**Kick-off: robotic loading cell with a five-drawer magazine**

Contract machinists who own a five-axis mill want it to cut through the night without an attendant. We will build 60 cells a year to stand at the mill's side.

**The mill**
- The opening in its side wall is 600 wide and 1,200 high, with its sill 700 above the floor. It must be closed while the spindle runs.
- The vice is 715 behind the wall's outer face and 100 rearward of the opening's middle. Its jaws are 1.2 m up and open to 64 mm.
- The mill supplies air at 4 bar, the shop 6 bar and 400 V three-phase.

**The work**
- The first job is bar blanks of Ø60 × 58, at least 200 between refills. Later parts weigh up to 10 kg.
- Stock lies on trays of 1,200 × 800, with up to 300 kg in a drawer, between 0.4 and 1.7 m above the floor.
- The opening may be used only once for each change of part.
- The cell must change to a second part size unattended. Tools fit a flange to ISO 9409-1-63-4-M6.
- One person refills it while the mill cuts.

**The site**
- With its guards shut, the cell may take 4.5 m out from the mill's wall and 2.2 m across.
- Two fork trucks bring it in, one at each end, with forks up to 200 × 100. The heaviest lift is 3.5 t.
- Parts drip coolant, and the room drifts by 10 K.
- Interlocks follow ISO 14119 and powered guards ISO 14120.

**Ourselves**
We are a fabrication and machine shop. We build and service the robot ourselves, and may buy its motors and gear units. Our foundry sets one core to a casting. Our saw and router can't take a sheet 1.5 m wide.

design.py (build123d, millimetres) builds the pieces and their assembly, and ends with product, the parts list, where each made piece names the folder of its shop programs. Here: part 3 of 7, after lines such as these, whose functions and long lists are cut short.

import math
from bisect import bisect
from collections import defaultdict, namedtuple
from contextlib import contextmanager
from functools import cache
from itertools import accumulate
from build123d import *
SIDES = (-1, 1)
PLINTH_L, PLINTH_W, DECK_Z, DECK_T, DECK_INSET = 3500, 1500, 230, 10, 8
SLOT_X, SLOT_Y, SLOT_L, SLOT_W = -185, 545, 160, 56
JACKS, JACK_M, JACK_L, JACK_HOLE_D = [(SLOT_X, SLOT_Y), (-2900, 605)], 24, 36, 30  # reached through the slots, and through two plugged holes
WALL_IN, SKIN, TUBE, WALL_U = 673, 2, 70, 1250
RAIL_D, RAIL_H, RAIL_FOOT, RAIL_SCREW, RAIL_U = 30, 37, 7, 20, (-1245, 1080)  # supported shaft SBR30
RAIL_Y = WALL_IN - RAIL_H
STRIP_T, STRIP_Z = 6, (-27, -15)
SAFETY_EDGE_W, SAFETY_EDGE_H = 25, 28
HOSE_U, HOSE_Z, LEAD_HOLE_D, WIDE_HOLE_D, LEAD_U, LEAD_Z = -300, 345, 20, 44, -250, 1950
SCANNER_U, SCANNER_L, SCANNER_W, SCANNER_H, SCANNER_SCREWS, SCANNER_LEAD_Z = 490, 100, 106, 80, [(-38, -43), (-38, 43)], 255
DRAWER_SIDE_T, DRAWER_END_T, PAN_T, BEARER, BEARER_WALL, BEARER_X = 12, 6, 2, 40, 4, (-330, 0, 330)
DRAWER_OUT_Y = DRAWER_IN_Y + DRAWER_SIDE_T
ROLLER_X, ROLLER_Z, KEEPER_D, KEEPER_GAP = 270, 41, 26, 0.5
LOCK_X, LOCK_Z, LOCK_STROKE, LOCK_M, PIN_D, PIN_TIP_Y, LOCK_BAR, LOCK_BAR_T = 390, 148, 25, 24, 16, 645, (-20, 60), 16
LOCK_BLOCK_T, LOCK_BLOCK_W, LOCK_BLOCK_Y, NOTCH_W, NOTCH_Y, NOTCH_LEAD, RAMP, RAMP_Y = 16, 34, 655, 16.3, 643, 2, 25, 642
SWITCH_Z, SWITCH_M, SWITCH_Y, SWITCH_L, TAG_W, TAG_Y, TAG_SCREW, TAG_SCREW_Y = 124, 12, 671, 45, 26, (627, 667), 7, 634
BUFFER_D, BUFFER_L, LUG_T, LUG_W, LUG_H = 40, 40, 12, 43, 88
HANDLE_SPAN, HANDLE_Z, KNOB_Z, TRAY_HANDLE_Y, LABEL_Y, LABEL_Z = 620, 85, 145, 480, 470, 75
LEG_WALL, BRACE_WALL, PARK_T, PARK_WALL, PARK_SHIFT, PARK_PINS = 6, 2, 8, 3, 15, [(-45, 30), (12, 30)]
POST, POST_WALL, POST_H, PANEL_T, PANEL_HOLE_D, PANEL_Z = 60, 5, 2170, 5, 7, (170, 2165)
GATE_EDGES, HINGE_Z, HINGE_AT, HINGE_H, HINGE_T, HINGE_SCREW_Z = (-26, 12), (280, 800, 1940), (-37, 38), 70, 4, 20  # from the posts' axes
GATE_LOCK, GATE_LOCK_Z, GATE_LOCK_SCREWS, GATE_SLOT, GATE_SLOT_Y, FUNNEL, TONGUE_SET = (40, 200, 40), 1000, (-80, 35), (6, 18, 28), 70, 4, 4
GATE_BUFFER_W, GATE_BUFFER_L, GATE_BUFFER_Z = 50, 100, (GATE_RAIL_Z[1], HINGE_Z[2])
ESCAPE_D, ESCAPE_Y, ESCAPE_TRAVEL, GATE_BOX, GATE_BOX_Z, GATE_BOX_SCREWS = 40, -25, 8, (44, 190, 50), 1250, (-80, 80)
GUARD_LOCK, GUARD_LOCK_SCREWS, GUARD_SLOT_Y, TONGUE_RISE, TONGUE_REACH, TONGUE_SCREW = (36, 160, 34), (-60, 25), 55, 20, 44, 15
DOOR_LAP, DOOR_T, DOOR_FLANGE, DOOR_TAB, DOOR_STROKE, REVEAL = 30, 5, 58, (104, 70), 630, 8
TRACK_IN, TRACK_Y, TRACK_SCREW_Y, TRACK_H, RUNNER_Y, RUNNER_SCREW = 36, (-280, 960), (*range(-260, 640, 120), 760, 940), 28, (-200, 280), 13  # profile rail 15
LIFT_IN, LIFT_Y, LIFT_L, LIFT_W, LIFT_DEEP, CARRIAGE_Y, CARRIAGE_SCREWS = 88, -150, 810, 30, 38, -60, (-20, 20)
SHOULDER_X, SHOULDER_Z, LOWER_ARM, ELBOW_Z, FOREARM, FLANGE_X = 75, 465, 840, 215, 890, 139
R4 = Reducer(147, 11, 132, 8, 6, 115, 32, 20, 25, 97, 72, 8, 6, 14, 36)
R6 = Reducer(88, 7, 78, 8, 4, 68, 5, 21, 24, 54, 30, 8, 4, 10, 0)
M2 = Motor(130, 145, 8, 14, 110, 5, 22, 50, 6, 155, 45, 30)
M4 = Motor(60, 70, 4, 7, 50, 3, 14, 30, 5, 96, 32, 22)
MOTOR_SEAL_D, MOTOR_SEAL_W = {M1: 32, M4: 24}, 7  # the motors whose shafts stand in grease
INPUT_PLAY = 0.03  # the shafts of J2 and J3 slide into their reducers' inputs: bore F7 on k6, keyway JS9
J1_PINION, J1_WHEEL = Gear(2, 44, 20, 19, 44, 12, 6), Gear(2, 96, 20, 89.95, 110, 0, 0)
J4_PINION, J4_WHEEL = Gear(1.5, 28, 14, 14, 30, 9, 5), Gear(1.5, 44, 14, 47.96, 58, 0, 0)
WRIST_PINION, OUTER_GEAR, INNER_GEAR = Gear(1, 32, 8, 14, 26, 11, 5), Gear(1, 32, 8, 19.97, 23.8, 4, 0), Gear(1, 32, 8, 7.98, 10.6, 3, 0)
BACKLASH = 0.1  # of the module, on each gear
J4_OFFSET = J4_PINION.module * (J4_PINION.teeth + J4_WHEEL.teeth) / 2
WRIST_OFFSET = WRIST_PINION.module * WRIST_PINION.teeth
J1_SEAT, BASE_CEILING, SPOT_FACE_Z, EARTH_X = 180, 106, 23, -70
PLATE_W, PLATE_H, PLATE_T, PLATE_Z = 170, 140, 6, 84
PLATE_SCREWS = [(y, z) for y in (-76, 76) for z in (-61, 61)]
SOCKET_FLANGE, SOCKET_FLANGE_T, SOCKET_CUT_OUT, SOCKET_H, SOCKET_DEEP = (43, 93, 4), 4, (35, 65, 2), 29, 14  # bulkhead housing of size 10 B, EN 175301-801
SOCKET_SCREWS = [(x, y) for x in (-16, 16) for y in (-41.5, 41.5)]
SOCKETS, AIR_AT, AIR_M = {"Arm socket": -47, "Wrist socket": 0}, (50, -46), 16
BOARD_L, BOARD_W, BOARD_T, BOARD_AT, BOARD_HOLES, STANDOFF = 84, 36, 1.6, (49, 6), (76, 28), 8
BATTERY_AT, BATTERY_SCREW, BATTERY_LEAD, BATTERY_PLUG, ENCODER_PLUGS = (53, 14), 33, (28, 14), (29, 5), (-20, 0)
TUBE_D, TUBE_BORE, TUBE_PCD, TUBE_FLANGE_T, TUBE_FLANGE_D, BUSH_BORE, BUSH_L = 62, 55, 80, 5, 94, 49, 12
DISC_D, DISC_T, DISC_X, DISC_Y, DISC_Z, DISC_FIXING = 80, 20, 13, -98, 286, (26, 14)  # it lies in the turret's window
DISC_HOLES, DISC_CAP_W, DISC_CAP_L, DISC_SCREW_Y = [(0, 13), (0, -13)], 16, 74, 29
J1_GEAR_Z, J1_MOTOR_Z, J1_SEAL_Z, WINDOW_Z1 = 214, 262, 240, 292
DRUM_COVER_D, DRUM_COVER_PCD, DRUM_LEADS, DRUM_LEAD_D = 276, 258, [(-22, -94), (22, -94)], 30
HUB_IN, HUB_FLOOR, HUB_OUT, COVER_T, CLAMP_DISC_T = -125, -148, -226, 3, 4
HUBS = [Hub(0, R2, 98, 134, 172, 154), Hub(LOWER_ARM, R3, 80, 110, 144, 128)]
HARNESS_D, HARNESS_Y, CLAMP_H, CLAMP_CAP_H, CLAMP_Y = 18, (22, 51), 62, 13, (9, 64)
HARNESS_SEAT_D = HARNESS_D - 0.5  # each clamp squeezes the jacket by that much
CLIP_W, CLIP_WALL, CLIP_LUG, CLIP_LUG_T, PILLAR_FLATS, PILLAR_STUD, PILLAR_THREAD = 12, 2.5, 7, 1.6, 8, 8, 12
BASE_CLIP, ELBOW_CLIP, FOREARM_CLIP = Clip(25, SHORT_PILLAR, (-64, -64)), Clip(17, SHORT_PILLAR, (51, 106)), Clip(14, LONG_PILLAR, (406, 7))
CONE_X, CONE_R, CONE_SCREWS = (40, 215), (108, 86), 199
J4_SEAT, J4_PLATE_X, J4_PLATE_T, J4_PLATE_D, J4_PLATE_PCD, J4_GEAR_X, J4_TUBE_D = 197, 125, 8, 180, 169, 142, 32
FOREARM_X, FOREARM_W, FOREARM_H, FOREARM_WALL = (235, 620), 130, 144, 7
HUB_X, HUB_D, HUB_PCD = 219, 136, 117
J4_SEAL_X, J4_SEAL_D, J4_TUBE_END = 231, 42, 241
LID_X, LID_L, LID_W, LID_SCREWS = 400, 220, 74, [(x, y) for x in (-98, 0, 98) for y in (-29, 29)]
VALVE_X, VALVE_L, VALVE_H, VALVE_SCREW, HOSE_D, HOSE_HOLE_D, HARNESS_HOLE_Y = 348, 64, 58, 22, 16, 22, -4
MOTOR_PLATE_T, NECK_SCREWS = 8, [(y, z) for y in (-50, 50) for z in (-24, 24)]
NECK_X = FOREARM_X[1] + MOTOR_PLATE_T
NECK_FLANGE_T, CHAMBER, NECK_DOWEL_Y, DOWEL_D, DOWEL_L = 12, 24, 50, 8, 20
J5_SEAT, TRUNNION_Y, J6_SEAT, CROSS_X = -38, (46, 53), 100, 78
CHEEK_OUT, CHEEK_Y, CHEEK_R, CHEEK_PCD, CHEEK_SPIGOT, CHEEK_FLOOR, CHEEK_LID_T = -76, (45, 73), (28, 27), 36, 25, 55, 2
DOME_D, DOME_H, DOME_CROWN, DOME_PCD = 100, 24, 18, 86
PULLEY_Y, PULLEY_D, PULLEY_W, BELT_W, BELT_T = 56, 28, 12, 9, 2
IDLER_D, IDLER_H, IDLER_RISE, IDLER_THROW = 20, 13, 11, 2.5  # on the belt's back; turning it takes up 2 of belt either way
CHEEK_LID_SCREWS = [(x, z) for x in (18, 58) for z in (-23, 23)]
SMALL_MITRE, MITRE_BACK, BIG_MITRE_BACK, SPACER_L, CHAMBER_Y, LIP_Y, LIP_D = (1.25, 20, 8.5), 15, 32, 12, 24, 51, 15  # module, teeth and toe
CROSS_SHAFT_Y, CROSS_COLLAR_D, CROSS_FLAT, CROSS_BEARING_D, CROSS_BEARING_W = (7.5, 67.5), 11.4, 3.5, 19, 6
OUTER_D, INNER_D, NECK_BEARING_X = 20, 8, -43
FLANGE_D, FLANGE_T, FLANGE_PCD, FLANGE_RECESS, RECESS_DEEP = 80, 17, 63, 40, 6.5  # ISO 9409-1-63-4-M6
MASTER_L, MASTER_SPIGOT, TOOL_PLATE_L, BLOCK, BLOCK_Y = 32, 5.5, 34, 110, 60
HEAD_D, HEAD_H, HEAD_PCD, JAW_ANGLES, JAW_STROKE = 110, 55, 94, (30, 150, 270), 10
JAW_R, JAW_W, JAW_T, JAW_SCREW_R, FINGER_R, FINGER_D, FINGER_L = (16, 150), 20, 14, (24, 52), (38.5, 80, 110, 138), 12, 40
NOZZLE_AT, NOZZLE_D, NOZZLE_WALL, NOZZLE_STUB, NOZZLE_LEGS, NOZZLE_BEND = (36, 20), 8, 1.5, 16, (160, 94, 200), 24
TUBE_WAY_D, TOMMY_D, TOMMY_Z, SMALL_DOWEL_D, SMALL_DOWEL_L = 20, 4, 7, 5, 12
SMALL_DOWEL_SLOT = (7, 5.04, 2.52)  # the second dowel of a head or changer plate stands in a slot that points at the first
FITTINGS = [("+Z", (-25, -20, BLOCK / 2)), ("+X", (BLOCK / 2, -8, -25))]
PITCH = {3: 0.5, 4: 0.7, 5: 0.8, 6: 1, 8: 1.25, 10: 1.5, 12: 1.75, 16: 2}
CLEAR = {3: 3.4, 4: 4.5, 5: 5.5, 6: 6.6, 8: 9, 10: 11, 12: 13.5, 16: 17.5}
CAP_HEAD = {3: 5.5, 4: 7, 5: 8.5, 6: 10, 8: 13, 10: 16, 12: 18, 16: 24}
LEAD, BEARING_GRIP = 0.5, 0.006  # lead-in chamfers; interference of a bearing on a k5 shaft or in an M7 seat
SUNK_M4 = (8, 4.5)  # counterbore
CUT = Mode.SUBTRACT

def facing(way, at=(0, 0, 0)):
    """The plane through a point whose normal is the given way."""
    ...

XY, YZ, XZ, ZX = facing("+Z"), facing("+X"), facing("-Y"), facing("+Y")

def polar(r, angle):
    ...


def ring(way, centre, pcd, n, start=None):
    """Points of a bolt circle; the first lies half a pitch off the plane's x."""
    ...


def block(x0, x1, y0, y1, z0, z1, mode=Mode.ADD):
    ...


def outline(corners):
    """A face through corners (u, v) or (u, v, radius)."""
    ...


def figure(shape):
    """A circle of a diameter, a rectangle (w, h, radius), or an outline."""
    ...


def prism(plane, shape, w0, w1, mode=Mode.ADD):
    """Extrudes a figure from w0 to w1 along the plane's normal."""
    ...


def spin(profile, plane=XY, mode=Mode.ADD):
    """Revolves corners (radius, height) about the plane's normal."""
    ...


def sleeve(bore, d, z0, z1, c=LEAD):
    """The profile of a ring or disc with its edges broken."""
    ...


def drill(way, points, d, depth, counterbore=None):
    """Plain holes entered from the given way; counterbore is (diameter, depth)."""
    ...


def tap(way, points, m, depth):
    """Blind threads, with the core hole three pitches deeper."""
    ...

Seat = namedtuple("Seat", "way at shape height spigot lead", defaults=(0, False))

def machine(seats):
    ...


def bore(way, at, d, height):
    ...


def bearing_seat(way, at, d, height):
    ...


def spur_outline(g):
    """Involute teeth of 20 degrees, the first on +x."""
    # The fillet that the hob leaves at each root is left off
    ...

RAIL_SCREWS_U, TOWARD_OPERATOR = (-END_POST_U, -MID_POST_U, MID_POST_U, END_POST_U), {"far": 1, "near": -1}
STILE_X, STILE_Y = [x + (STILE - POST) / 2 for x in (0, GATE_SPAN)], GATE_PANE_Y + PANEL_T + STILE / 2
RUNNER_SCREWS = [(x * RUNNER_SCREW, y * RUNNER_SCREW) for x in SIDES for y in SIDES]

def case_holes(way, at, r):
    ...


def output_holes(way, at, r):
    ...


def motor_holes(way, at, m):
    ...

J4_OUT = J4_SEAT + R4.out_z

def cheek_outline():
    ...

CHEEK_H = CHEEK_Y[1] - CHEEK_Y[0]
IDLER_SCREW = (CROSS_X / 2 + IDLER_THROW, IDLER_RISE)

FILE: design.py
CHEEK_SEATS = [
    Seat("+Z", (CROSS_X / 2, 0, CHEEK_FLOOR - CHEEK_Y[0]), (CROSS_X + 35, 35, 17.5), CHEEK_Y[1] - CHEEK_FLOOR),
    Seat("+Z", (CROSS_X, 0, CHEEK_FLOOR - CHEEK_Y[0]), CHEEK_PCD + 9, CHEEK_Y[1] - CHEEK_FLOOR),
    Seat("+Z", (*IDLER_SCREW, CHEEK_FLOOR - CHEEK_Y[0]), IDLER_D + 2 * IDLER_THROW + 1, CHEEK_Y[1] - CHEEK_FLOOR),
    bore("-Z", (CROSS_X, 0, LIP_Y - CHEEK_Y[0] + 0.1), CHEEK_SPIGOT, LIP_Y - CHEEK_Y[0] + 0.1),
    bearing_seat("-Z", (0, 0, TRUNNION_Y[1] - CHEEK_Y[0]), 37, TRUNNION_Y[1] - CHEEK_Y[0]),
    Seat("-Z", (0, 0, CHEEK_FLOOR - CHEEK_Y[0] + 1), 33, 3),
]


def make_belt_cheek():
    floor = CHEEK_FLOOR - CHEEK_Y[0]
    with BuildPart() as cheek:
        prism(XY, cheek_outline(), 0, CHEEK_H)
        machine(CHEEK_SEATS)
        drill("+Z", [(CROSS_X, 0, floor)], LIP_D, floor)
        drill("+Z", ring("+Z", (CROSS_X, 0, floor), CHEEK_PCD, 4), CLEAR[4], floor, SUNK_M4)
        drill("+Z", [(*IDLER_SCREW, floor)], 4, floor)
        tap("+Z", [(x, y, CHEEK_H) for x, y in CHEEK_LID_SCREWS], 3, 8)
    return cheek.part


def make_cheek_lid():
    with BuildPart() as lid:
        prism(XY, cheek_outline(), 0, CHEEK_LID_T)
        drill("+Z", [(x, y, CHEEK_LID_T) for x, y in CHEEK_LID_SCREWS], CLEAR[3], CHEEK_LID_T)
    return lid.part


def make_wrist_dome():
    r = DOME_D / 2
    with BuildPart() as dome:
        spin([(0, DOME_H - 8), (24, DOME_H - 8), (32, 8), (32, 0), (r, 0), (r, 3), (r - 1, 4), (37, 4), (36, DOME_H, DOME_CROWN), (0, DOME_H)])
        drill("+Z", ring("+Z", (0, 0, 4), DOME_PCD, 4), CLEAR[4], 4)
    return dome.part


def round_cover(d, pcd):
    with BuildPart() as cover:
        prism(XY, d, 0, COVER_T)
        drill("+Z", ring("+Z", (0, 0, COVER_T), pcd, 4), CLEAR[5], COVER_T)
    return cover.part


def make_shoulder_cover():
    return round_cover(HUBS[0].cover, HUBS[0].pcd)


def make_elbow_hub_cover():
    return round_cover(HUBS[1].cover, HUBS[1].pcd)


def make_drum_cover():
    with BuildPart() as cover:  # the J2 motor and two leads pass through it
        add(round_cover(DRUM_COVER_D, DRUM_COVER_PCD))
        prism(XY, (M2.side + 4, M2.side + 4, 16), 0, COVER_T, CUT)
        drill("+Z", [(x, -z, COVER_T) for x, z in DRUM_LEADS], DRUM_LEAD_D, COVER_T)
    return cover.part


def clamp_disc(h):
    with BuildPart() as disc:  # it spreads the screws' preload over the aluminium
        prism(XY, h.opening - 3, 0, CLAMP_DISC_T)
        drill("+Z", output_holes("+Z", (0, 0, CLAMP_DISC_T), h.reducer), CLEAR[h.reducer.out_m], CLAMP_DISC_T)
    return disc.part


def make_shoulder_clamp_disc():
    return clamp_disc(HUBS[0])


def make_elbow_clamp_disc():
    return clamp_disc(HUBS[1])


def make_elbow_back_cover():
    with BuildPart() as cover:  # the J4 motor and the harness pass through it
        add(round_cover(2 * CONE_R[0] - 2, CONE_SCREWS))
        prism(facing("+Z", (J4_OFFSET, 0, 0)), (M4.side + 4, M4.side + 4, 8), 0, COVER_T, CUT)
        drill("+Z", [(HARNESS_HOLE_Y, 0, COVER_T)], WIDE_HOLE_D, COVER_T)
    return cover.part


def make_forearm_lid():
    with BuildPart() as lid:
        prism(XY, (LID_L, LID_W, 10), 0, COVER_T)
        drill("+Z", [(x, y, COVER_T) for x, y in LID_SCREWS] + [(VALVE_X - LID_X + side * VALVE_SCREW, 0, COVER_T) for side in SIDES], CLEAR[4], COVER_T)
        drill("+Z", [(FOREARM_CLIP.at[0] - LID_X, FOREARM_CLIP.at[1], COVER_T)], CLEAR[5], COVER_T)
    return lid.part


BOARD_SCREWS = [(x * BOARD_HOLES[0] / 2, y * BOARD_HOLES[1] / 2) for x in SIDES for y in SIDES]


STANDOFFS = [(BOARD_AT[0] + y, BOARD_AT[1] + x) for x, y in BOARD_SCREWS]
BATTERY_SCREWS = [(BATTERY_AT[0], BATTERY_AT[1] + side * BATTERY_SCREW) for side in SIDES]


def make_connector_plate():
    with BuildPart() as plate:
        prism(XY, (PLATE_W, PLATE_H, 10), 0, PLATE_T)
        drill("+Z", [(x, y, PLATE_T) for x, y in PLATE_SCREWS], CLEAR[5], PLATE_T)
        for middle in SOCKETS.values():
            prism(facing("+Z", (middle, 0, 0)), SOCKET_CUT_OUT, 0, PLATE_T, CUT)
            drill("+Z", [(middle + x, y, PLATE_T) for x, y in SOCKET_SCREWS], 4, PLATE_T)
        drill("+Z", [(*AIR_AT, PLATE_T)], AIR_M, PLATE_T)
        drill("+Z", [(x, y, PLATE_T) for x, y in STANDOFFS], 3, PLATE_T)
        drill("+Z", [(x, y, PLATE_T) for x, y in BATTERY_SCREWS], 4, PLATE_T)
        drill("+Z", [(*BATTERY_LEAD, PLATE_T)], 7, PLATE_T)
    return plate.part


def make_battery_board():
    with BuildPart() as board:
        prism(XY, (BOARD_L, BOARD_W, 0), 0, BOARD_T)
        drill("+Z", [(x, y, BOARD_T) for x, y in BOARD_SCREWS], 3.2, BOARD_T)
    return board.part


def make_cable_tube():
    r, b, top = TUBE_D / 2, TUBE_BORE / 2, J1_SEAL_Z + 11 - BASE_CEILING
    with BuildPart() as tube:
        spin([(b + 1.5, -TUBE_FLANGE_T), (TUBE_FLANGE_D / 2, -TUBE_FLANGE_T), (TUBE_FLANGE_D / 2, 0), (r, 0), (r, top - 2), (r - 1, top), (b + 1, top), (b, top - 1), (b, 1.5 - TUBE_FLANGE_T)])
        drill("+Z", ring("+Z", (0, 0, 0), TUBE_PCD, 4), CLEAR[5], TUBE_FLANGE_T)
    return tube.part


def make_cable_disc():
    """The lower half. It is closed with its cap on the ends of the two jackets, and then screwed into the turret's window."""
    with BuildPart() as disc:
        prism(XY, DISC_D, 0, DISC_T)
        block(-DISC_D, 0, -DISC_D, DISC_D, 0, DISC_T, CUT)
        drill("+Z", [(x, y, DISC_T) for x, y in DISC_HOLES], HARNESS_SEAT_D, DISC_T)
        drill("+Z", [(DISC_FIXING[0], side * DISC_FIXING[1], DISC_T) for side in SIDES], CLEAR[5], DISC_T)
        tap("-X", [(0, side * DISC_SCREW_Y, DISC_T / 2) for side in SIDES], 5, 16)
    return disc.part


def make_cable_disc_cap():
    with BuildPart() as cap:
        block(-DISC_CAP_W, 0, -DISC_CAP_L / 2, DISC_CAP_L / 2, 0, DISC_T)
        drill("+Z", [(x, y, DISC_T) for x, y in DISC_HOLES], HARNESS_SEAT_D, DISC_T)
        drill("-X", [(-DISC_CAP_W, side * DISC_SCREW_Y, DISC_T / 2) for side in SIDES], CLEAR[5], DISC_CAP_W)
    return cap.part


J4_PLATE_SEATS = [bore("+Z", (J4_OFFSET, 0, 0), M4.pilot, J4_PLATE_T), bore("+Z", (0, 0, 0), J4_TUBE_D, J4_PLATE_T)]


def make_j4_motor_plate():
    with BuildPart() as plate:
        prism(XY, J4_PLATE_D - 0.1, 0, J4_PLATE_T)
        machine(J4_PLATE_SEATS)
        drill("+Z", ring("+Z", (0, 0, J4_PLATE_T), J4_PLATE_PCD, 4), CLEAR[4], J4_PLATE_T)
        drill("+Z", motor_holes("+Z", (J4_OFFSET, 0, J4_PLATE_T), M4), M4.m, J4_PLATE_T)
    return plate.part


def make_j4_cable_tube():
    r, top = J4_TUBE_D / 2 + 0.03, J4_TUBE_END - J4_PLATE_X
    with BuildPart() as tube:  # its far end leads into the lip seal
        spin([(14.5, 0), (r - 0.3, 0), (r, 0.3), (r, top - 2), (r - 0.6, top), (14.5, top)])
    return tube.part


def make_forearm_hub():
    t, r, recess, seal = FOREARM_X[0] - HUB_X, HUB_D / 2, R4.out / 2 + 0.04, J4_SEAL_D / 2
    with BuildPart() as hub:
        spin([(18, J4_OUT - HUB_X), (recess, J4_OUT - HUB_X), (recess, LEAD), (recess + LEAD, 0), (r - 1, 0), (r, 1), (r, t), (51, t), (51, t + 3.5), (50.5, t + 4),
              (seal + LEAD, t + 4), (seal, t + 4 - LEAD), (seal, J4_SEAL_X - HUB_X), (18, J4_SEAL_X - HUB_X)])
        drill("-Z", ring("-Z", (0, 0, 0), HUB_PCD, 8), CLEAR[6], t, (11, 6.5))
        drill("+Z", output_holes("+Z", (0, 0, t + 4), R4), CLEAR[R4.out_m], t + 4)
    return hub.part


MOTOR_PLATE_SHAPE = (FOREARM_W - 4, FOREARM_H - 2, 34)
MOTOR_PLATE_SEATS = [bore("+Z", (0, side * WRIST_OFFSET, 0), M4.pilot, MOTOR_PLATE_T) for side in SIDES] + [bearing_seat("+Z", (0, 0, MOTOR_PLATE_T - 4), 9, 4)]
MOTOR_PLATE_SEATS += [Seat("+Z", (0, 0, MOTOR_PLATE_T - 5), 7, 1)]  # it frees the bearing's inner ring, and is blind


def make_wrist_motor_plate():
    with BuildPart() as plate:  # the gear chamber's back wall; the neck and the motors' flanges lie on it with liquid gasket
        prism(XY, MOTOR_PLATE_SHAPE, 0, MOTOR_PLATE_T)
        machine(MOTOR_PLATE_SEATS)
        drill("+Z", [(x, y, MOTOR_PLATE_T) for x, y in NECK_SCREWS], CLEAR[6], MOTOR_PLATE_T)
        drill("+Z", [(side * NECK_DOWEL_Y, 0, MOTOR_PLATE_T) for side in SIDES], DOWEL_D, MOTOR_PLATE_T)
        drill("+Z", [p for side in SIDES for p in motor_holes("+Z", (0, side * WRIST_OFFSET, MOTOR_PLATE_T), M4)], M4.m, MOTOR_PLATE_T)
    return plate.part


def make_tool_flange():
    r, seat, recess = FLANGE_D / 2, R6.out / 2 + 0.03, FLANGE_RECESS / 2
    with BuildPart() as flange:  # ISO 9409-1-63-4-M6
        spin([(9, 2 - FLANGE_T), (seat, 2 - FLANGE_T), (seat, LEAD - FLANGE_T), (seat + LEAD, -FLANGE_T), (r - LEAD, -FLANGE_T), (r, LEAD - FLANGE_T), (r, -LEAD), (r - LEAD, 0), (recess + LEAD, 0), (recess, -LEAD), (recess, -RECESS_DEEP), (9, -RECESS_DEEP)])
        drill("+Z", output_holes("+Z", (0, 0, -RECESS_DEEP), R6), CLEAR[R6.out_m], FLANGE_T, SUNK_M4)
        drill("+Z", ring("+Z", (0, 0, 0), FLANGE_PCD, 4), 6, FLANGE_T)
        drill("+Z", [(FLANGE_PCD / 2, 0, 0)], 6, FLANGE_T)  # dowel, reamed
    return flange.part


# Gears and shafts

KEY_DEPTH = {5: 2.3, 6: 2.8}  # DIN 6885


def gear_profile(g):
    """The turned blank: teeth from z = 0, the hub above them."""
    b, tip, top = g.bore / 2, g.module * (g.teeth / 2 + 1), g.width + g.hub_l
    hub = [(g.hub / 2, g.width), (g.hub / 2, top)] if g.hub_l else []
    return [(b, 0.3), (b + 0.3, 0), (tip, 0), (tip, g.width), *hub, (b + 0.3, top), (b, top - 0.3)]


def spur_gear(g):
    with BuildPart() as gear:
        spin(gear_profile(g))
        with BuildPart(mode=Mode.PRIVATE) as gaps:
            prism(XY, g.module * (g.teeth + 4), 0, g.width)
            prism(XY, spur_outline(g), 0, g.width, CUT)
        add(gaps.part, mode=CUT)
        if g.key:
            block(0, g.bore / 2 + KEY_DEPTH[g.key], -g.key / 2, g.key / 2, 0, g.width + g.hub_l, CUT)
            drill("+Y", [(0, g.hub / 2, g.width + g.hub_l / 2)], 4, g.hub / 2)
    return gear.part


def make_j1_pinion():
    return spur_gear(J1_PINION)


def make_j1_wheel():
    return spur_gear(J1_WHEEL)


def make_j4_pinion():
    return spur_gear(J4_PINION)


def make_j4_wheel():
    return spur_gear(J4_WHEEL)


def make_wrist_pinion():
    return spur_gear(WRIST_PINION)


def make_outer_shaft_gear():
    return spur_gear(OUTER_GEAR)


def make_inner_shaft_gear():
    return spur_gear(INNER_GEAR)


INNER_X = (NECK_X + 2, FOREARM - 8)
OUTER_X = (INNER_X[0] + INNER_GEAR.width + INNER_GEAR.hub_l, FOREARM - MITRE_BACK)


OUTER_L, OUTER_RELIEF_D = OUTER_X[1] - OUTER_X[0], OUTER_D - 0.1
OUTER_SEATS = (21, OUTER_L - 30, OUTER_L - 7)  # relieved between the first two, where the bearings pass freely, and from the last on, so that the mitre gear doesn't squeeze the bearing inside


def outer_shaft_flank():
    r, waist, (low, high, nose) = (OUTER_D + BEARING_GRIP) / 2, OUTER_RELIEF_D / 2, OUTER_SEATS
    return [(r, low), (waist, low), (waist, high), (r, high), (r, nose), (waist, nose), (waist, OUTER_L - 0.3 + r - waist)]


def outer_shaft_profile(flank=None):
    """Without a flank it is plain outside, as turned."""
    r, seat = (OUTER_D + BEARING_GRIP) / 2, 8 - BEARING_GRIP / 2
    return [(7, 0), (r - 0.3, 0), (r, 0.3), *(flank or [(r, OUTER_L - 0.3)]), (r - 0.3, OUTER_L), (seat + 0.3, OUTER_L), (seat, OUTER_L - 0.3), (seat, OUTER_L - 5), (7, OUTER_L - 5)]


def make_outer_shaft():
    with BuildPart() as shaft:
        spin(outer_shaft_profile(outer_shaft_flank()))
    return shaft.part


def make_inner_shaft():
    r, tail, length = (INNER_D + BEARING_GRIP) / 2, 2 + BEARING_GRIP / 2, INNER_X[1] - INNER_X[0]
    with BuildPart() as shaft:
        spin([(0, -6), (tail - 0.3, -6), (tail, -5.7), (tail, -2), (2.8, -2), (2.8, 0), (r - 0.3, 0), (r, 0.3), (r, length - 0.3), (r - 0.3, length), (0, length)])
    return shaft.part


CROSS_COLLAR, CROSS_SHAFT_L = (LIP_Y - CROSS_SHAFT_Y[0], PULLEY_Y - CROSS_SHAFT_Y[0]), CROSS_SHAFT_Y[1] - CROSS_SHAFT_Y[0]


def cross_shaft_profile(stock=0):
    """The seat of the gear and the bearings, the collar, and the seat that the pulley slips onto."""
    r, collar, slip, (low, high) = (INNER_D + BEARING_GRIP) / 2 + stock, CROSS_COLLAR_D / 2, INNER_D / 2 - 0.02, CROSS_COLLAR
    return [(0, 0), (r - stock - 0.3, 0), (r, stock + 0.3), (r, low), (collar, low), (collar, high), (slip, high), (slip, CROSS_SHAFT_L - 0.3), (slip - 0.3, CROSS_SHAFT_L), (0, CROSS_SHAFT_L)]


def make_cross_shaft():
    with BuildPart() as shaft:  # the thread in its end holds the pulley, and takes a puller
        spin(cross_shaft_profile())
        block(CROSS_FLAT, INNER_D, -INNER_D, INNER_D, CROSS_COLLAR[1], CROSS_SHAFT_L, CUT)
        tap("+Z", [(0, 0, CROSS_SHAFT_L)], 4, 10)
    return shaft.part


def make_bearing_spacer():
    with BuildPart() as collar:  # the one behind a mitre gear is faced to suit at assembly, which sets the mesh
        spin(sleeve(8.2, CROSS_COLLAR_D, 0, SPACER_L, 0.2))
    return collar.part


# Gripper

BLOCK_SEATS = [Seat(way, (0, 0, 0), 78, BLOCK_Y) for way in ("+Y", "-Y")]


def head_screws(way, y):
    return ring(way, (0, y, 0), HEAD_PCD, 3, 90)


HEAD_DOWELS, CHANGER_DOWELS = [[side * pcd / 2 for side in SIDES] for pcd in (HEAD_PCD, FLANGE_PCD)]
DOWEL_DEEP = SMALL_DOWEL_L / 2 + 1
HEAD_SLOTS = [Seat(way, (-side * HEAD_PCD / 2, side * (BLOCK_Y - DOWEL_DEEP), 0), SMALL_DOWEL_SLOT, DOWEL_DEEP) for way, side in (("-Y", -1), ("+Y", 1))]
CHANGER_SLOT = Seat("-X", (DOWEL_DEEP - BLOCK / 2, CHANGER_DOWELS[1], 0), SMALL_DOWEL_SLOT, DOWEL_DEEP)


def make_gripper_block():
    half = BLOCK / 2
    with BuildPart() as adapter:
        prism(XZ, (BLOCK, BLOCK, 0), -BLOCK_Y, BLOCK_Y)
        machine([*BLOCK_SEATS, *HEAD_SLOTS, CHANGER_SLOT])
        for way, side in (("-Y", -1), ("+Y", 1)):
            tap(way, head_screws(way, side * BLOCK_Y), 6, 14)
            drill(way, [(side * HEAD_PCD / 2, side * BLOCK_Y, 0)], SMALL_DOWEL_D, DOWEL_DEEP)
        drill("-X", [(-half, CHANGER_DOWELS[0], 0)], SMALL_DOWEL_D, DOWEL_DEEP)
        tap("-X", ring("-X", (-half, 0, 0), FLANGE_PCD, 4), 6, 12)
        drill("+X", [(half, y, z) for y, z in PARK_PINS], DOWEL_D + 0.5, DOWEL_L - PARK_T + 2)  # for the stand's pins
        for way, at in FITTINGS:
            drill(way, [at], 10, 30)
        drill("+X", [(half, *NOZZLE_AT)], NOZZLE_D + 0.1, 30)
        drill("-X", [(-half, 0, 0)], TUBE_WAY_D, 22)  # for the air tubes
    return adapter.part


def make_top_jaw():
    with BuildPart() as jaw:
        block(*JAW_R, -JAW_W / 2, JAW_W / 2, 0, JAW_T)
        drill("+Z", [(r, 0, JAW_T) for r in JAW_SCREW_R], CLEAR[5], JAW_T, (10, 5.5))
        drill("+Z", [(r, 0, JAW_T) for r in FINGER_R], 8, JAW_T)
    return jaw.part


def stud(m, length):
    """The profile of a threaded end under z = 0, with its relief."""
    core = m / 2 - 0.75 * PITCH[m]
    return [(0, -length), (core, -length), (m / 2, m / 2 - core - length), (m / 2, -2 * PITCH[m]), (core, -2 * PITCH[m]), (core, 0)]


def make_finger():
    r = FINGER_D / 2
    with BuildPart() as finger:  # knurled and hardened where it grips
        spin(stud(8, 12) + [(r, 0), (r, FINGER_L - 2), (r - 2, FINGER_L), (0, FINGER_L)])
        drill("+Y", [(0, r, TOMMY_Z)], TOMMY_D, FINGER_D)  # for the bar that tightens it
    return finger.part


def make_nozzle():
    a, b, c = NOZZLE_LEGS
    with BuildPart() as nozzle:
        with BuildLine() as path:
            FilletPolyline((-NOZZLE_STUB, 0, 0), (a, 0, 0), (a, b, 0), (a, b, -c), radius=NOZZLE_BEND)
        with BuildSketch(facing("+X", (-NOZZLE_STUB, 0, 0))):
            Circle(NOZZLE_D / 2)
            Circle(NOZZLE_D / 2 - NOZZLE_WALL, mode=CUT)
        sweep(path=path.wire())
    return nozzle.part


# Standard parts

def socket_screw(m, length, head, key, deep):
    with BuildPart() as screw:
        spin([(0, -length), (0.4 * m, -length), (m / 2, 0.1 * m - length), (m / 2, 0), *head])
        with BuildSketch(XY.offset(head[-1][1])):
            RegularPolygon(key / 2, 6, major_radius=False)
        extrude(amount=-deep, mode=CUT)
    return screw.part


HEX_KEY = {3: 2.5, 4: 3, 5: 4, 6: 5, 8: 6, 10: 8, 12: 10, 16: 14}
BUTTON_HEAD = {4: (7.6, 2.2, 2.5), 5: (9.5, 2.75, 3), 6: (10.5, 3.3, 4), 8: (14, 4.4, 5)}


def cap_screw(m, length):
    r = CAP_HEAD[m] / 2
    return socket_screw(m, length, [(r, 0), (r, 0.9 * m), (r - 0.09 * m, m), (0, m)], HEX_KEY[m], 0.55 * m)


def button_screw(m, length):
    d, h, key = BUTTON_HEAD[m]
    return socket_screw(m, length, [(d / 2, 0), (d / 2, 0.15 * h), (0.45 * d, 0.4 * h), (0.25 * d, h), (0, h)], key, 0.6 * h)


def set_screw(m, length):
    return socket_screw(m, length, [(0, 0)], m / 2, 0.4 * length)


def hex_nut(m, flats, h):
    with BuildPart() as nut:
        with BuildSketch():
            RegularPolygon(flats / 2, 6, major_radius=False)
            Circle(m / 2, mode=CUT)
        extrude(amount=h)
    return nut.part

def lock_nut():
    with BuildPart() as nut:
        add(hex_nut(8, 13, 6.8))
        spin([(4, 6.8), (6.1, 6.8), (6.1, 8.3), (5.2, 9.2), (4, 9.2)])
    return nut.part


def plain_ring(bore_d, d, h):
    with BuildPart() as part:
        spin([(bore_d / 2, 0), (d / 2, 0), (d / 2, h), (bore_d / 2, h)])
    return part.part


BEARINGS = {"684": (4, 5.6, 9, 4), "688": (8, 10.6, 16, 5), "698": (8, 11.5, CROSS_BEARING_D, CROSS_BEARING_W), "6804": (20, 23.8, 32, 7), "6805": (25, 28.8, 37, 7)}


# Reducers and motors

def reducer_case(r, shaft):
    o, b, low = r.out / 2 + 0.05, r.body / 2, 3 - r.depth
    with BuildPart() as case:
        spin([(shaft / 2 + 0.05, -r.depth), (b - LEAD, -r.depth), (b, LEAD - r.depth), (b, 0), (r.flange / 2, 0), (r.flange / 2, r.t), (b, r.t), (b, r.top), (o, r.top),
              (o, r.top - 3), (o + 4, r.top - 3), (o + 4, r.top - 9), (o, r.top - 9), (o, low), (shaft / 2 + 0.05, low)])
        drill("+Z", case_holes("+Z", (0, 0, r.t), r), CLEAR[r.m], r.t)
    return case.part


def reducer_output(r):
    """The rib is the inner race of the output bearing."""
    o, low, roof = r.out / 2, 3.05 - r.depth, r.out_z - r.out_deep - 2
    with BuildPart() as output:
        spin([(o - 4, low), (o, low), (o, r.top - 8.95), (o + 4, r.top - 8.95), (o + 4, r.top - 3.05), (o, r.top - 3.05), (o, r.out_z - LEAD), (o - LEAD, r.out_z), (r.hollow / 2, r.out_z), (r.hollow / 2, roof), (o - 4, roof)])
        drill("+Z", output_holes("+Z", (0, 0, r.out_z), r), r.out_m, r.out_deep)
    return output.part


def reducer_input(r, shaft, end, motor):
    o, low, roof = r.out / 2 - 4.05, 3.05 - r.depth, r.out_z - r.out_deep - 2.05
    with BuildPart() as wave:
        spin([(r.hollow / 2, end), (shaft / 2, end), (shaft / 2, low), (o, low), (o, roof), (r.hollow / 2, roof)])
        if motor:
            prism(XY, motor.shaft + INPUT_PLAY, end, end + motor.shaft_l, CUT)
            block(0, motor.shaft / 2 + KEY_DEPTH[motor.key], -motor.key / 2, motor.key / 2, end, end + motor.shaft_l, CUT)
    return wave.part


def motor_section(m, z0, z1):
    prism(XY, (m.side, m.side, m.side / 7), z0, z1)
    for p in motor_holes("+Z", (0, 0, 0), m):
        prism(facing("+Z", p * (1 + 8 / m.pcd)), (CAP_HEAD[m.m] + 9, CAP_HEAD[m.m] + 9, 4), z0, z1, CUT)


def motor_stator(m):
    with BuildPart() as stator:
        motor_section(m, -m.stator, -m.ear)
        prism(XY, (m.side, m.side, m.side / 10), -m.ear, 0)
        prism(XY, m.pilot - 0.02, 0, m.pilot_l)
        prism(XY, m.shaft + 0.1, -m.stator, m.pilot_l, CUT)
        prism(XY, 0.5 * m.side + 1, 6 - m.stator, -m.ear - 4, CUT)
        if m in MOTOR_SEAL_D:
            prism(XY, MOTOR_SEAL_D[m], m.pilot_l - MOTOR_SEAL_W, m.pilot_l, CUT)
        drill("+Z", motor_holes("+Z", (0, 0, 0), m), CLEAR[m.m], m.ear)
    return stator.part


def motor_rotor(m):
    """Shaft with its key, magnet drum, brake disc and encoder disc."""
    s, back = m.shaft / 2, -m.stator - m.brake
    with BuildPart() as rotor:
        prism(XY, m.shaft, back - 10, m.shaft_l)
        prism(XY, 0.5 * m.side, 6.05 - m.stator, -m.ear - 4.05)
        prism(XY, 0.6 * m.side, -m.stator - 12, -m.stator - 6)
        prism(XY, 0.5 * m.side, back - 10, back - 8)
        block(0, s + KEY_DEPTH[m.key] - 0.3, -m.key / 2, m.key / 2, m.pilot_l + 4, m.shaft_l - 2)
    return rotor.part


def motor_seal(m):
    with BuildPart() as seal:
        prism(XY, MOTOR_SEAL_D[m], m.pilot_l - MOTOR_SEAL_W, m.pilot_l)
        prism(XY, m.shaft, m.pilot_l - MOTOR_SEAL_W, m.pilot_l, CUT)
    return seal.part


def motor_brake(m):
    with BuildPart() as brake:
        motor_section(m, -m.stator - m.brake, -m.stator)
        prism(XY, 0.6 * m.side + 2, -m.stator - 12.2, -m.stator, CUT)
        prism(XY, m.shaft + 2, -m.stator - m.brake, -m.stator, CUT)
    return brake.part


def motor_back(m):
    return m.stator + m.brake + m.cap + 10


def motor_encoder(m):
    """The cap, with the keyed socket of the hybrid cable."""
    z, r = -m.stator - m.brake, 0.38 * m.side
    with BuildPart() as cap:
        spin([(r - 3, z), (r, z), (r, z - m.cap, 4), (10, z - m.cap), (10, -motor_back(m)), (0, -motor_back(m)), (0, z - 14), (r - 3, z - 14)])
    return cap.part


def mitre_gear(module, teeth, toe, back, hub, bore_d):
    """Its apex at the origin, its hub toward +z, a tooth on +x."""
    heel, pitch = module * teeth / 2, math.radians(45)
    cone, base = heel * math.sqrt(2), math.asin(math.sin(pitch) * math.cos(math.radians(20)))
    roll = lambda g: math.acos(min(math.cos(g) / math.cos(base), 1)) / math.sin(base) - math.acos(min(math.tan(base) / math.tan(g), 1))
    half = lambda g: math.degrees((math.pi / 2 - BACKLASH) / teeth + roll(pitch) - roll(g))
    flank = [pitch + math.atan(k * module / cone) for k in (-1.25, -0.2, 0.9)]
    star = [(math.tan(g), k * 360 / teeth + side * half(g)) for k in range(teeth) for side in SIDES for g in flank[::-side]]
    with BuildPart() as gear:
        loft([(XY.offset(z) * outline([polar(z * r, a) for r, a in star])).face() for z in (toe, heel)], ruled=True)
        prism(XY, hub, heel, back)
        prism(XY, bore_d, 0, back, CUT)
    return gear.part


def make_pulley():
    r = PULLEY_D / 2
    with BuildPart() as wheel:
        spin([(0, 0), (r + BELT_T, 0), (r + BELT_T, 1), (r, 1.1), (r, PULLEY_W - 0.3), (r - 0.3, PULLEY_W), (0, PULLEY_W)])
        prism(XY, INNER_D, 0, PULLEY_W, CUT)
        block(CROSS_FLAT + 0.02, INNER_D, -INNER_D / 2, INNER_D / 2, 0, PULLEY_W)
    return wheel.part


def belt_outline(out):
    """The belt's run, that far outside its toothed face: round both pulleys and under the idler."""
    r, dip, half = PULLEY_D / 2 + out, IDLER_D / 2 + BELT_T - out, CROSS_X / 2
    leave = math.degrees(math.atan2(IDLER_RISE, half) + math.acos((r + dip) / math.hypot(half, IDLER_RISE)))
    (a, b), (c, d) = polar(r, leave), polar(dip, leave)
    with BuildSketch(mode=Mode.PRIVATE) as drawn:
        with BuildLine():
            ThreePointArc((0, -r), (-r, 0), (a, b))
            Line((a, b), (half - c, IDLER_RISE - d))
            ThreePointArc((half - c, IDLER_RISE - d), (half, IDLER_RISE - dip), (half + c, IDLER_RISE - d))
            Line((half + c, IDLER_RISE - d), (CROSS_X - a, b))
            ThreePointArc((CROSS_X - a, b), (CROSS_X + r, 0), (CROSS_X, -r))
            Line((CROSS_X, -r), (0, -r))
        make_face()
    return drawn.sketch


def make_belt():
    with BuildPart() as belt:
        prism(XY, belt_outline(BELT_T), 0, BELT_W)
        prism(XY, belt_outline(0), 0, BELT_W, CUT)
    return belt.part


def make_belt_idler():
    with BuildPart() as idler:
        prism(XY, 12, 0, IDLER_H)
        spin(sleeve(0, IDLER_D, 1.5, IDLER_H - 0.5))
        drill("+Z", [(IDLER_THROW, 0, IDLER_H)], 4.3, IDLER_H)
        drill("+Z", [(-3.5, 0, IDLER_H)], 2.5, 4)  # for the key that turns it
    return idler.part


def revolved(profile):
    with BuildPart() as part:
        spin(profile)
    return part.part


def panel_part(thread, behind, d, front):
    """A round body in front of z = 0 on a threaded shank."""
    return revolved([(0, -behind), (thread / 2, -behind), (thread / 2, 0), (d / 2, 0), (d / 2, front - 1), (d / 2 - 1, front), (0, front)])


def box_part(w, h, t, holes, d, seat=None):
    """A unit in a plain case on z = 0, with holes for its screws."""
    with BuildPart() as part:
        prism(XY, (w, h, 3), 0, t)
        drill("+Z", [(x, y, t) for x, y in holes], d, t, seat and (2 * d, t - seat))
    return part.part


def make_socket():
    """A rectangular housing with its insert; the plug's hood goes over the rim and is locked by a lever at each end."""
    w, h, r = SOCKET_CUT_OUT
    with BuildPart() as socket:
        prism(XY, SOCKET_FLANGE, 0, SOCKET_FLANGE_T)
        prism(XY, (w + 6, h + 6, r + 3), SOCKET_FLANGE_T, SOCKET_H)
        prism(XY, (w, h, r), SOCKET_H - 8, SOCKET_H, CUT)
        prism(XY, (w - 1, h - 1, r), -SOCKET_DEEP, 0)
        for side in SIDES:
            block(-9, 9, side * (h / 2 + 3), side * (h / 2 + 12), SOCKET_H - 12, SOCKET_H - 4)
        drill("+Z", [(x, y, SOCKET_FLANGE_T) for x, y in SOCKET_SCREWS], CLEAR[4], SOCKET_FLANGE_T)
    return socket.part


CLAMP_SCREW_Y = sum(HARNESS_Y) / 2


def make_cable_clamp():
    near, far = CLAMP_Y
    with BuildPart() as clamp:
        prism(YZ, [(-14, 0), (20, 0), (far, 44), (far, CLAMP_H), (near, CLAMP_H), (near, 10), (-14, 10)], -15, 15)
        drill("+X", [(15, y, CLAMP_H) for y in HARNESS_Y], HARNESS_SEAT_D, 30)
        drill("+Z", [(0, 0, 10)], CLEAR[8], 10)
        drill("+Z", [(0, CLAMP_SCREW_Y, CLAMP_H)], 5, 14)
    return clamp.part


def make_cable_clamp_cap():
    (near, far), top = CLAMP_Y, CLAMP_H + CLAMP_CAP_H
    with BuildPart() as cap:
        prism(YZ, [(near, CLAMP_H), (far, CLAMP_H), (far, top, 6), (near, top, 6)], -15, 15)
        drill("+X", [(15, y, CLAMP_H) for y in HARNESS_Y], HARNESS_SEAT_D, 30)
        drill("+Z", [(0, CLAMP_SCREW_Y, top)], CLEAR[5], CLAMP_CAP_H)
    return cap.part


def clip_eye(clip):
    """The middle of the eye, from the end of the pillar."""
    r = clip.size / 2 + CLIP_WALL
    return r + CLIP_LUG, r


def p_clip(clip):
    y, r = clip_eye(clip)
    with BuildPart() as band:
        prism(facing("+X", (0, y, r)), 2 * r, -CLIP_W / 2, CLIP_W / 2)
        block(-CLIP_W / 2, CLIP_W / 2, -CLIP_W / 2, y, 0, CLIP_LUG_T)
        drill("+X", [(CLIP_W / 2, y, r)], clip.size, CLIP_W)
        drill("+Z", [(0, 0, CLIP_LUG_T)], CLEAR[5], CLIP_LUG_T)
    return band.part


def pillar(length, male):
    with BuildPart() as post:
        with BuildSketch():
            RegularPolygon(PILLAR_FLATS / 2, 6, major_radius=False)
        extrude(amount=length)
        drill("+Z", [(0, 0, length)], 5, PILLAR_THREAD)
        if male:
            prism(XY, 5, -PILLAR_STUD, 0)
        else:
            drill("-Z", [(0, 0, 0)], 5, PILLAR_THREAD)
    return post.part


def make_ring_terminal():
    with BuildPart() as terminal:
        prism(XY, 9.5, 0, 0.8)
        block(0, 7.1, -1.7, 1.7, 0, 0.8)
        drill("+Z", [(0, 0, 0.8)], 5.3, 0.8)
        prism(facing("+X", (0, 0, 2.2)), 4.4, 6.5, 17.8)
    return terminal.part


def make_standoff():
    with BuildPart() as standoff:
        add(hex_nut(3, 5.5, STANDOFF))
        prism(XY, 3, -5, 1)
    return standoff.part


# Gripper units

def make_changer_master():
    with BuildPart() as master:
        spin([(0, -MASTER_SPIGOT), (FLANGE_RECESS / 2 - 0.02, -MASTER_SPIGOT), (FLANGE_RECESS / 2 - 0.02, 0), (FLANGE_D / 2, 0), (FLANGE_D / 2, MASTER_L), (15, MASTER_L), (15, MASTER_L + 12), (13, MASTER_L + 14), (0, MASTER_L + 14)])
        drill("+Z", ring("+Z", (0, 0, MASTER_L), FLANGE_PCD, 4), CLEAR[6], MASTER_L, (11, MASTER_L - 15))
        drill("-Z", [(FLANGE_PCD / 2, 0, 0)], 6, 8)
    return master.part


def make_changer_plate():
    with BuildPart() as plate:
        spin([(15, 0), (FLANGE_D / 2, 0), (FLANGE_D / 2, TOOL_PLATE_L), (0, TOOL_PLATE_L), (0, 16), (15, 16)])
        drill("-Z", ring("-Z", (0, 0, 0), FLANGE_PCD, 4), CLEAR[6], TOOL_PLATE_L, (11, TOOL_PLATE_L - 15))
        drill("+Z", [(x, 0, TOOL_PLATE_L) for x in CHANGER_DOWELS], SMALL_DOWEL_D, DOWEL_DEEP)
    return plate.part


def jaw_block(r0, r1, play):
    w, top = JAW_W / 2 + play, HEAD_H
    block(r0, r1, -w, w, top - 14 - play, top + 2)
    block(r0, r1, -w - 3, w + 3, top - 14 - play, top - 8 + play)


def make_gripper_head():
    with BuildPart() as slot:
        jaw_block(18 - JAW_STROKE / 2, HEAD_D, 0.05)
        block(30 - JAW_STROKE / 2, 40 + JAW_STROKE / 2, -5.05, 5.05, HEAD_H - 22, HEAD_H - 14)
    with BuildPart() as head:
        spin(sleeve(0, HEAD_D, 0, HEAD_H, 2))
        with Locations(*[Rot(0, 0, a) for a in JAW_ANGLES]):
            add(slot.part, mode=CUT)
        drill("+Z", ring("+Z", (0, 0, HEAD_H), HEAD_PCD, 3, 90), CLEAR[6], HEAD_H, (11, HEAD_H - 24))
        drill("-Z", [(x, 0, 0) for x in HEAD_DOWELS], SMALL_DOWEL_D, DOWEL_DEEP)
    return head.part


def make_base_jaw():
    with BuildPart() as jaw:
        jaw_block(18, 58, 0)
        block(30, 40, -5, 5, HEAD_H - 21, HEAD_H - 14)
        drill("+Z", [(r, 0, HEAD_H + 2) for r in JAW_SCREW_R], 5, 11)
    return jaw.part


# Magazine units

def make_rail():
    with BuildPart() as rail:
        prism(YZ, [(0, -30), (0, 30), (-RAIL_FOOT, 30), (-RAIL_FOOT, 9), (6 - RAIL_H, 4), (6 - RAIL_H, -4), (-RAIL_FOOT, -9), (-RAIL_FOOT, -30)], *RAIL_U)
        spin(sleeve(0, RAIL_D, *RAIL_U, 2), facing("+X", (0, -RAIL_H, 0)))
        drill("-Y", [(u, -RAIL_FOOT, side * RAIL_SCREW) for u in RAIL_SCREWS_U for side in SIDES], CLEAR[6], RAIL_FOOT)
    return rail.part


ROLLER_OUT = RAIL_Y - DRAWER_OUT_Y


def make_track_roller():
    vee = ROLLER_Z - RAIL_D / 2 / math.cos(math.radians(30)) - 0.02
    rim = vee + 12 * math.tan(math.radians(30))
    return revolved([(0, -DRAWER_SIDE_T), (6, -DRAWER_SIDE_T), (6, 0), (12, 0), (12, ROLLER_OUT - 12), (rim, ROLLER_OUT - 12), (vee, ROLLER_OUT), (rim, ROLLER_OUT + 12), (0, ROLLER_OUT + 12)])


def plain_roller(m, shoulder_d, d, width):
    r, near, far = d / 2, ROLLER_OUT - width / 2, ROLLER_OUT + width / 2
    return revolved([(0, -DRAWER_SIDE_T), (m / 2, -DRAWER_SIDE_T), (m / 2, 0), (shoulder_d / 2, 0), (shoulder_d / 2, near), (r, near), (r, far), (0, far)])


def make_end_buffer():
    r = BUFFER_D / 2
    return revolved([(0, -23), (4, -23), (4, 0), (r, 0), (r, BUFFER_L), (4, BUFFER_L), (4, BUFFER_L - 8), (0, BUFFER_L - 8)])


LOCK_SEAT_Y = WALL_IN + SKIN + LOCK_BAR_T


def make_lock_cylinder():
    guide, nose, top = PIN_D / 2 + 0.02, LOCK_M / 2, 15 + LOCK_STROKE
    return revolved([(guide, -LOCK_BAR_T), (nose, -LOCK_BAR_T), (nose, 0), (15, 0), (15, 50), (0, 50), (0, top), (12.55, top), (12.55, 7), (guide, 7)])


def make_lock_pin():
    r, tip = PIN_D / 2, PIN_TIP_Y - LOCK_SEAT_Y
    return revolved([(0, tip), (r - 3, tip), (r, tip + 3), (r, 7), (12.5, 7), (12.5, 15), (0, 15)])


TAG_TOP, TAG_H = -LOCK_BLOCK_T / 2, LOCK_Z - LOCK_BLOCK_T / 2 - SWITCH_Z + SWITCH_M / 2
TAG_HOLES = [(side * TAG_SCREW, TAG_SCREW_Y, TAG_TOP) for side in SIDES]


def make_position_tag():
    with BuildPart() as tag:
        block(-TAG_W / 2, TAG_W / 2, *TAG_Y, TAG_TOP - TAG_H, TAG_TOP)
        drill("+Z", TAG_HOLES, 4, 12)
    return tag.part


def make_scanner():
    with BuildPart() as scanner:
        prism(XY, (SCANNER_L, SCANNER_W, 12), 0, 42)
        spin([(0, 42), (34, 42), (42, SCANNER_H - 10), (42, SCANNER_H, 3), (0, SCANNER_H)], facing("+Z", (6, 0, 0)))
        drill("+Z", [(x, y, 42) for x, y in SCANNER_SCREWS], CLEAR[6], 42, (11, 34))
    return scanner.part


def make_edge_strip():
    with BuildPart() as strip:
        prism(XZ, [(0, STRIP_Z[0]), (STRIP_T, STRIP_Z[0], 3), (STRIP_T, STRIP_Z[1], 3), (0, STRIP_Z[1])], 14 - WALL_IN, WALL_IN - 14)
    return strip.part


def make_gate_buffer():
    leg, t = GATE_BUFFER_W - STRIP_T, STRIP_T
    with BuildPart() as buffer:
        prism(XY, [(0, 0), (leg, 0), (leg, t), (-t, t, 3), (-t, -leg), (0, -leg)], -GATE_BUFFER_L / 2, GATE_BUFFER_L / 2)
    return buffer.part


def make_safety_edge():
    w, h = SAFETY_EDGE_W, SAFETY_EDGE_H
    with BuildPart() as edge:
        prism(XZ, [(0, 0), (-w, 0, 10), (-w, -h, 10), (0, -h)], 14 - WALL_IN, WALL_IN - 14)
    return edge.part


def make_jack_screw():
    with BuildPart() as jack:
        add(socket_screw(JACK_M, JACK_L, [(0, 0)], 14, 14))
        prism(XY, CLEAR[12], -JACK_L, 0, CUT)
    return jack.part


def make_hole_plug():
    r = JACK_HOLE_D / 2 + 0.03
    return revolved([(r - 1.5, -8), (r - 0.5, -8), (r, -7), (r, 0), (r + 2, 0), (r + 1, 1.5), (0, 2), (0, 0), (r - 1.5, 0)])


# Guard units

def make_guard_lock():
    w, length, t = GUARD_LOCK
    with BuildPart() as lock:
        add(box_part(w, length, t, [(0, y) for y in GUARD_LOCK_SCREWS], CLEAR[5], 8))
        prism(facing("+Z", (0, GUARD_SLOT_Y, 0)), (6, 16, 0), t - 26, t, CUT)
    return lock.part


def make_guard_tongue():
    with BuildPart() as tongue:
        add(box_part(14, 44, TONGUE_RISE + 2, [(0, side * TONGUE_SCREW) for side in SIDES], CLEAR[5], 6))
        block(0, TONGUE_REACH - 12, -7, 7, TONGUE_RISE - 2, TONGUE_RISE + 2)
    return tongue.part


def make_gate_lock():
    """The tongue enters its side, through a funnel."""
    (w, length, t), (across, high, deep), stem = GATE_LOCK, GATE_SLOT, ESCAPE_D / 2
    mouth = facing("+X", (-w / 2, GATE_SLOT_Y, TONGUE_RISE))
    with BuildPart() as lock:
        add(box_part(w, length, t, [(0, y) for y in GATE_LOCK_SCREWS], CLEAR[5], 8))
        prism(mouth, (high, across, 0), 0, deep, CUT)
        loft([(mouth.offset(2 * (FUNNEL - grow)) * figure((high + 2 * grow, across + 2 * grow, 0))).face() for grow in (FUNNEL, 0)], ruled=True, mode=CUT)
        drill("+Z", [(0, ESCAPE_Y, t)], stem + 0.3, 2 * ESCAPE_TRAVEL + 0.2)
    return lock.part


def make_escape_button():
    r, stem, under = ESCAPE_D / 2, ESCAPE_D / 4, ESCAPE_TRAVEL + 1
    return revolved([(0, -ESCAPE_TRAVEL), (stem, -ESCAPE_TRAVEL), (stem, under), (r, under, 1.5), (r, under + 12, 8), (0, under + 12)])


def make_gate_tongue():
    """Its slots let it be set to the lock, up or down."""
    pitch, foot = TONGUE_SCREW + TONGUE_SET, 14
    with BuildPart() as tongue:
        prism(XY, (foot, 2 * (pitch + TONGUE_SET + 8), 3), 0, 6)
        block(-foot / 2, foot / 2, -7, 7, 0, TONGUE_RISE + 2)
        tip = STILE_Y - GATE_LOCK[0] / 2 + GATE_SLOT[2] - 4
        prism(XY, [(0, -7), (tip, -7, 4), (tip, 7, 4), (0, 7)], TONGUE_RISE - 2, TONGUE_RISE + 2)
        for side in SIDES:
            prism(facing("+Z", (0, side * pitch, 0)), (CLEAR[5], CLEAR[5] + 2 * TONGUE_SET, CLEAR[5] / 2), 0, 6, CUT)
    return tongue.part


def make_gate_box():
    w, length, t = GATE_BOX
    with BuildPart() as box:
        add(box_part(w, length, t, [(0, y) for y in GATE_BOX_SCREWS], CLEAR[5], 8))
        for y in (-45, 0, 45):
            spin(sleeve(0, COLLAR_D, t - 1, t + COLLAR_H, 1), facing("+Z", (0, y, 0)))
        block(-1, 1, -51, -39, t + COLLAR_H - 6, t + COLLAR_H, CUT)  # for the key
    return box.part


KNUCKLE_D, KNUCKLE_H, LEAF_TOP = 12, 30, -POST / 2 - HINGE_T


def make_hinge_leaf():
    """In the post's own frame, as is the wing."""
    axis = facing("+Z", (*HINGE_AT, 0))
    with BuildPart() as leaf:
        block(LEAF_TOP, -POST / 2, -12, HINGE_AT[1] - 1, -HINGE_H / 2, HINGE_H / 2)
        prism(axis, KNUCKLE_D, -HINGE_H / 2, HINGE_H / 2)
        prism(axis, KNUCKLE_D + 1, -KNUCKLE_H / 2, KNUCKLE_H / 2 + 0.2, CUT)
        prism(axis, 6, -HINGE_H / 2, HINGE_H / 2)
        drill("-X", [(LEAF_TOP, 0, side * HINGE_SCREW_Z) for side in SIDES], CLEAR[5], HINGE_T)
    return leaf.part


def make_hinge_wing():
    (x, y), axis = HINGE_AT, facing("+Z", (*HINGE_AT, 0))
    with BuildPart() as wing:
        block(LEAF_TOP, -POST / 2, y + 8, STILE_Y + 12, -HINGE_H / 2, HINGE_H / 2)
        block(LEAF_TOP, -POST / 2, y, STILE_Y, -KNUCKLE_H / 2, KNUCKLE_H / 2)
        block(x - 24, x, y + x - LEAF_TOP, y + 5, -KNUCKLE_H / 2, KNUCKLE_H / 2)  # the stop
        prism(axis, KNUCKLE_D, -KNUCKLE_H / 2, KNUCKLE_H / 2)
        prism(axis, 6.1, -KNUCKLE_H / 2, KNUCKLE_H / 2, CUT)
        drill("-X", [(LEAF_TOP, STILE_Y, side * HINGE_SCREW_Z) for side in SIDES], CLEAR[5], HINGE_T)
    return wing.part


def make_handle():
    half = HANDLE_SPAN / 2
    with BuildPart() as handle:
        spin(sleeve(0, 20, 16 - half, half - 16), facing("+X", (0, 0, 30)))
        for side in SIDES:
            prism(XZ, [(side * (half + 14), 0), (side * (half + 14), 8), (side * (half - 10), 8), (side * (half - 10), 42, 6), (side * (half - 44), 42), (side * (half - 44), 0)], -13, 13)
        drill("+Z", [(side * half, 0, 8) for side in SIDES], CLEAR[6], 8)
    return handle.part


def make_slot_guard():
    with BuildPart() as guard:
        prism(XY, (SLOT_L + 24, SLOT_W + 24, SLOT_W / 2 + 12), 0, 3)
        prism(XY, (SLOT_L + 0.06, SLOT_W + 0.06, (SLOT_W + 0.06) / 2), -DECK_T, 0)
        prism(XY, (SLOT_L - 6, SLOT_W - 6, SLOT_W / 2 - 3), -DECK_T, 3, CUT)
    return guard.part


def grommet(hole, t, bore_d):
    """Its rim lies on z = 0; its barrel is pressed into a hole in a wall t thick."""
    r, b = hole / 2 + 0.03, bore_d / 2
    return revolved([(b, -t - 1), (r - 0.5, -t - 1), (r, -t), (r, 0), (r + 3, 0), (r + 3, 2), (b + 1, 2), (b, 1)])


def tube_plug(side, wall):
    with BuildPart() as cap:
        inside = side - 2 * wall
        prism(XY, (side, side, 1.5 * wall), 0, 5)
        prism(XY, (inside + 0.06, inside + 0.06, 0.5 * wall), -14, 0)
        prism(XY, (inside - 5, inside - 5, 1), -14, 0, CUT)
    return cap.part


LIFT_SCREWS, CARRIAGE_L, BARREL_H = (10, LIFT_L - 10), 70, LIFT_DEEP - 8


def make_hatch_cylinder():
    """z = 0 on its seat; the carriage runs along y in its slot, between the end caps."""
    with BuildPart() as barrel:
        block(-LIFT_W / 2, LIFT_W / 2, 0, LIFT_L, 0, BARREL_H)
        low = CARRIAGE_Y - LIFT_Y - CARRIAGE_L / 2
        block(-8.05, 8.05, low, low + CARRIAGE_L + DOOR_STROKE, 5.95, 22.05, CUT)
        block(-4.05, 4.05, low, low + CARRIAGE_L + DOOR_STROKE, 22, BARREL_H, CUT)
        drill("+Z", [(0, y, BARREL_H) for y in LIFT_SCREWS], CLEAR[6], BARREL_H, (11, BARREL_H - 10))
    return barrel.part


def make_hatch_carriage():
    half = CARRIAGE_L / 2
    with BuildPart() as carriage:
        block(-8, 8, -half, half, 6, 22)
        block(-4, 4, -half, half, 22, BARREL_H + 1)
        block(-14, 14, -half, half, BARREL_H + 1, LIFT_DEEP)
        drill("+Z", [(0, y, LIFT_DEEP) for y in CARRIAGE_SCREWS], 5, 9)
    return carriage.part


def track_section(play):
    w, waist = 7.5 + play, 5.5 + play
    right = [(w, -play), (w, 6.8), (waist, 8.7), (waist, 10.2), (w, 12), (w, 15 + play)]
    return right + [(-x, z) for x, z in right[::-1]]


def make_hatch_rail():
    with BuildPart() as rail:
        prism(XZ, track_section(0), -TRACK_Y[1], -TRACK_Y[0])
        drill("+Z", [(0, y, 15) for y in TRACK_SCREW_Y], CLEAR[4], 15, (7.5, 5.3))
    return rail.part


def make_hatch_runner():
    with BuildPart() as runner:
        block(-17, 17, -19.7, 19.7, 4.3, TRACK_H)
        block(-16.5, 16.5, -30.7, 30.7, 4.3, TRACK_H - 1)
        prism(XZ, track_section(0.05), -31, 31, CUT)
        drill("+Z", [(x, y, TRACK_H) for x, y in RUNNER_SCREWS], 4, 6)
    return runner.part


# Stop button for a 22 mm hole, IEC 60947-5-1; z = 0 on the panel's front
BUTTON_D, BUTTON_NECK, BUTTON_STEM, COLLAR_D, COLLAR_H, BUTTON_NUT_D, BUTTON_NUT_H = 22, 13, 18, 29.5, 11, 29, 6
MUSHROOM_D, MUSHROOM_H, BUTTON_RISE, BUTTON_TRAVEL, BUTTON_DEEP, CONTACT_W, CONTACT_L = 40, 19, 39, 5, 47, 10, 38


def make_stop_button_body():
    r, well = BUTTON_D / 2, BUTTON_STEM / 2 + 0.15
    floor = COLLAR_H - BUTTON_TRAVEL - 1
    return revolved([(0, -BUTTON_NECK), (r, -BUTTON_NECK), (r, 0), (COLLAR_D / 2, 0), (COLLAR_D / 2, COLLAR_H, 1.2), (well, COLLAR_H), (well, floor), (0, floor)])
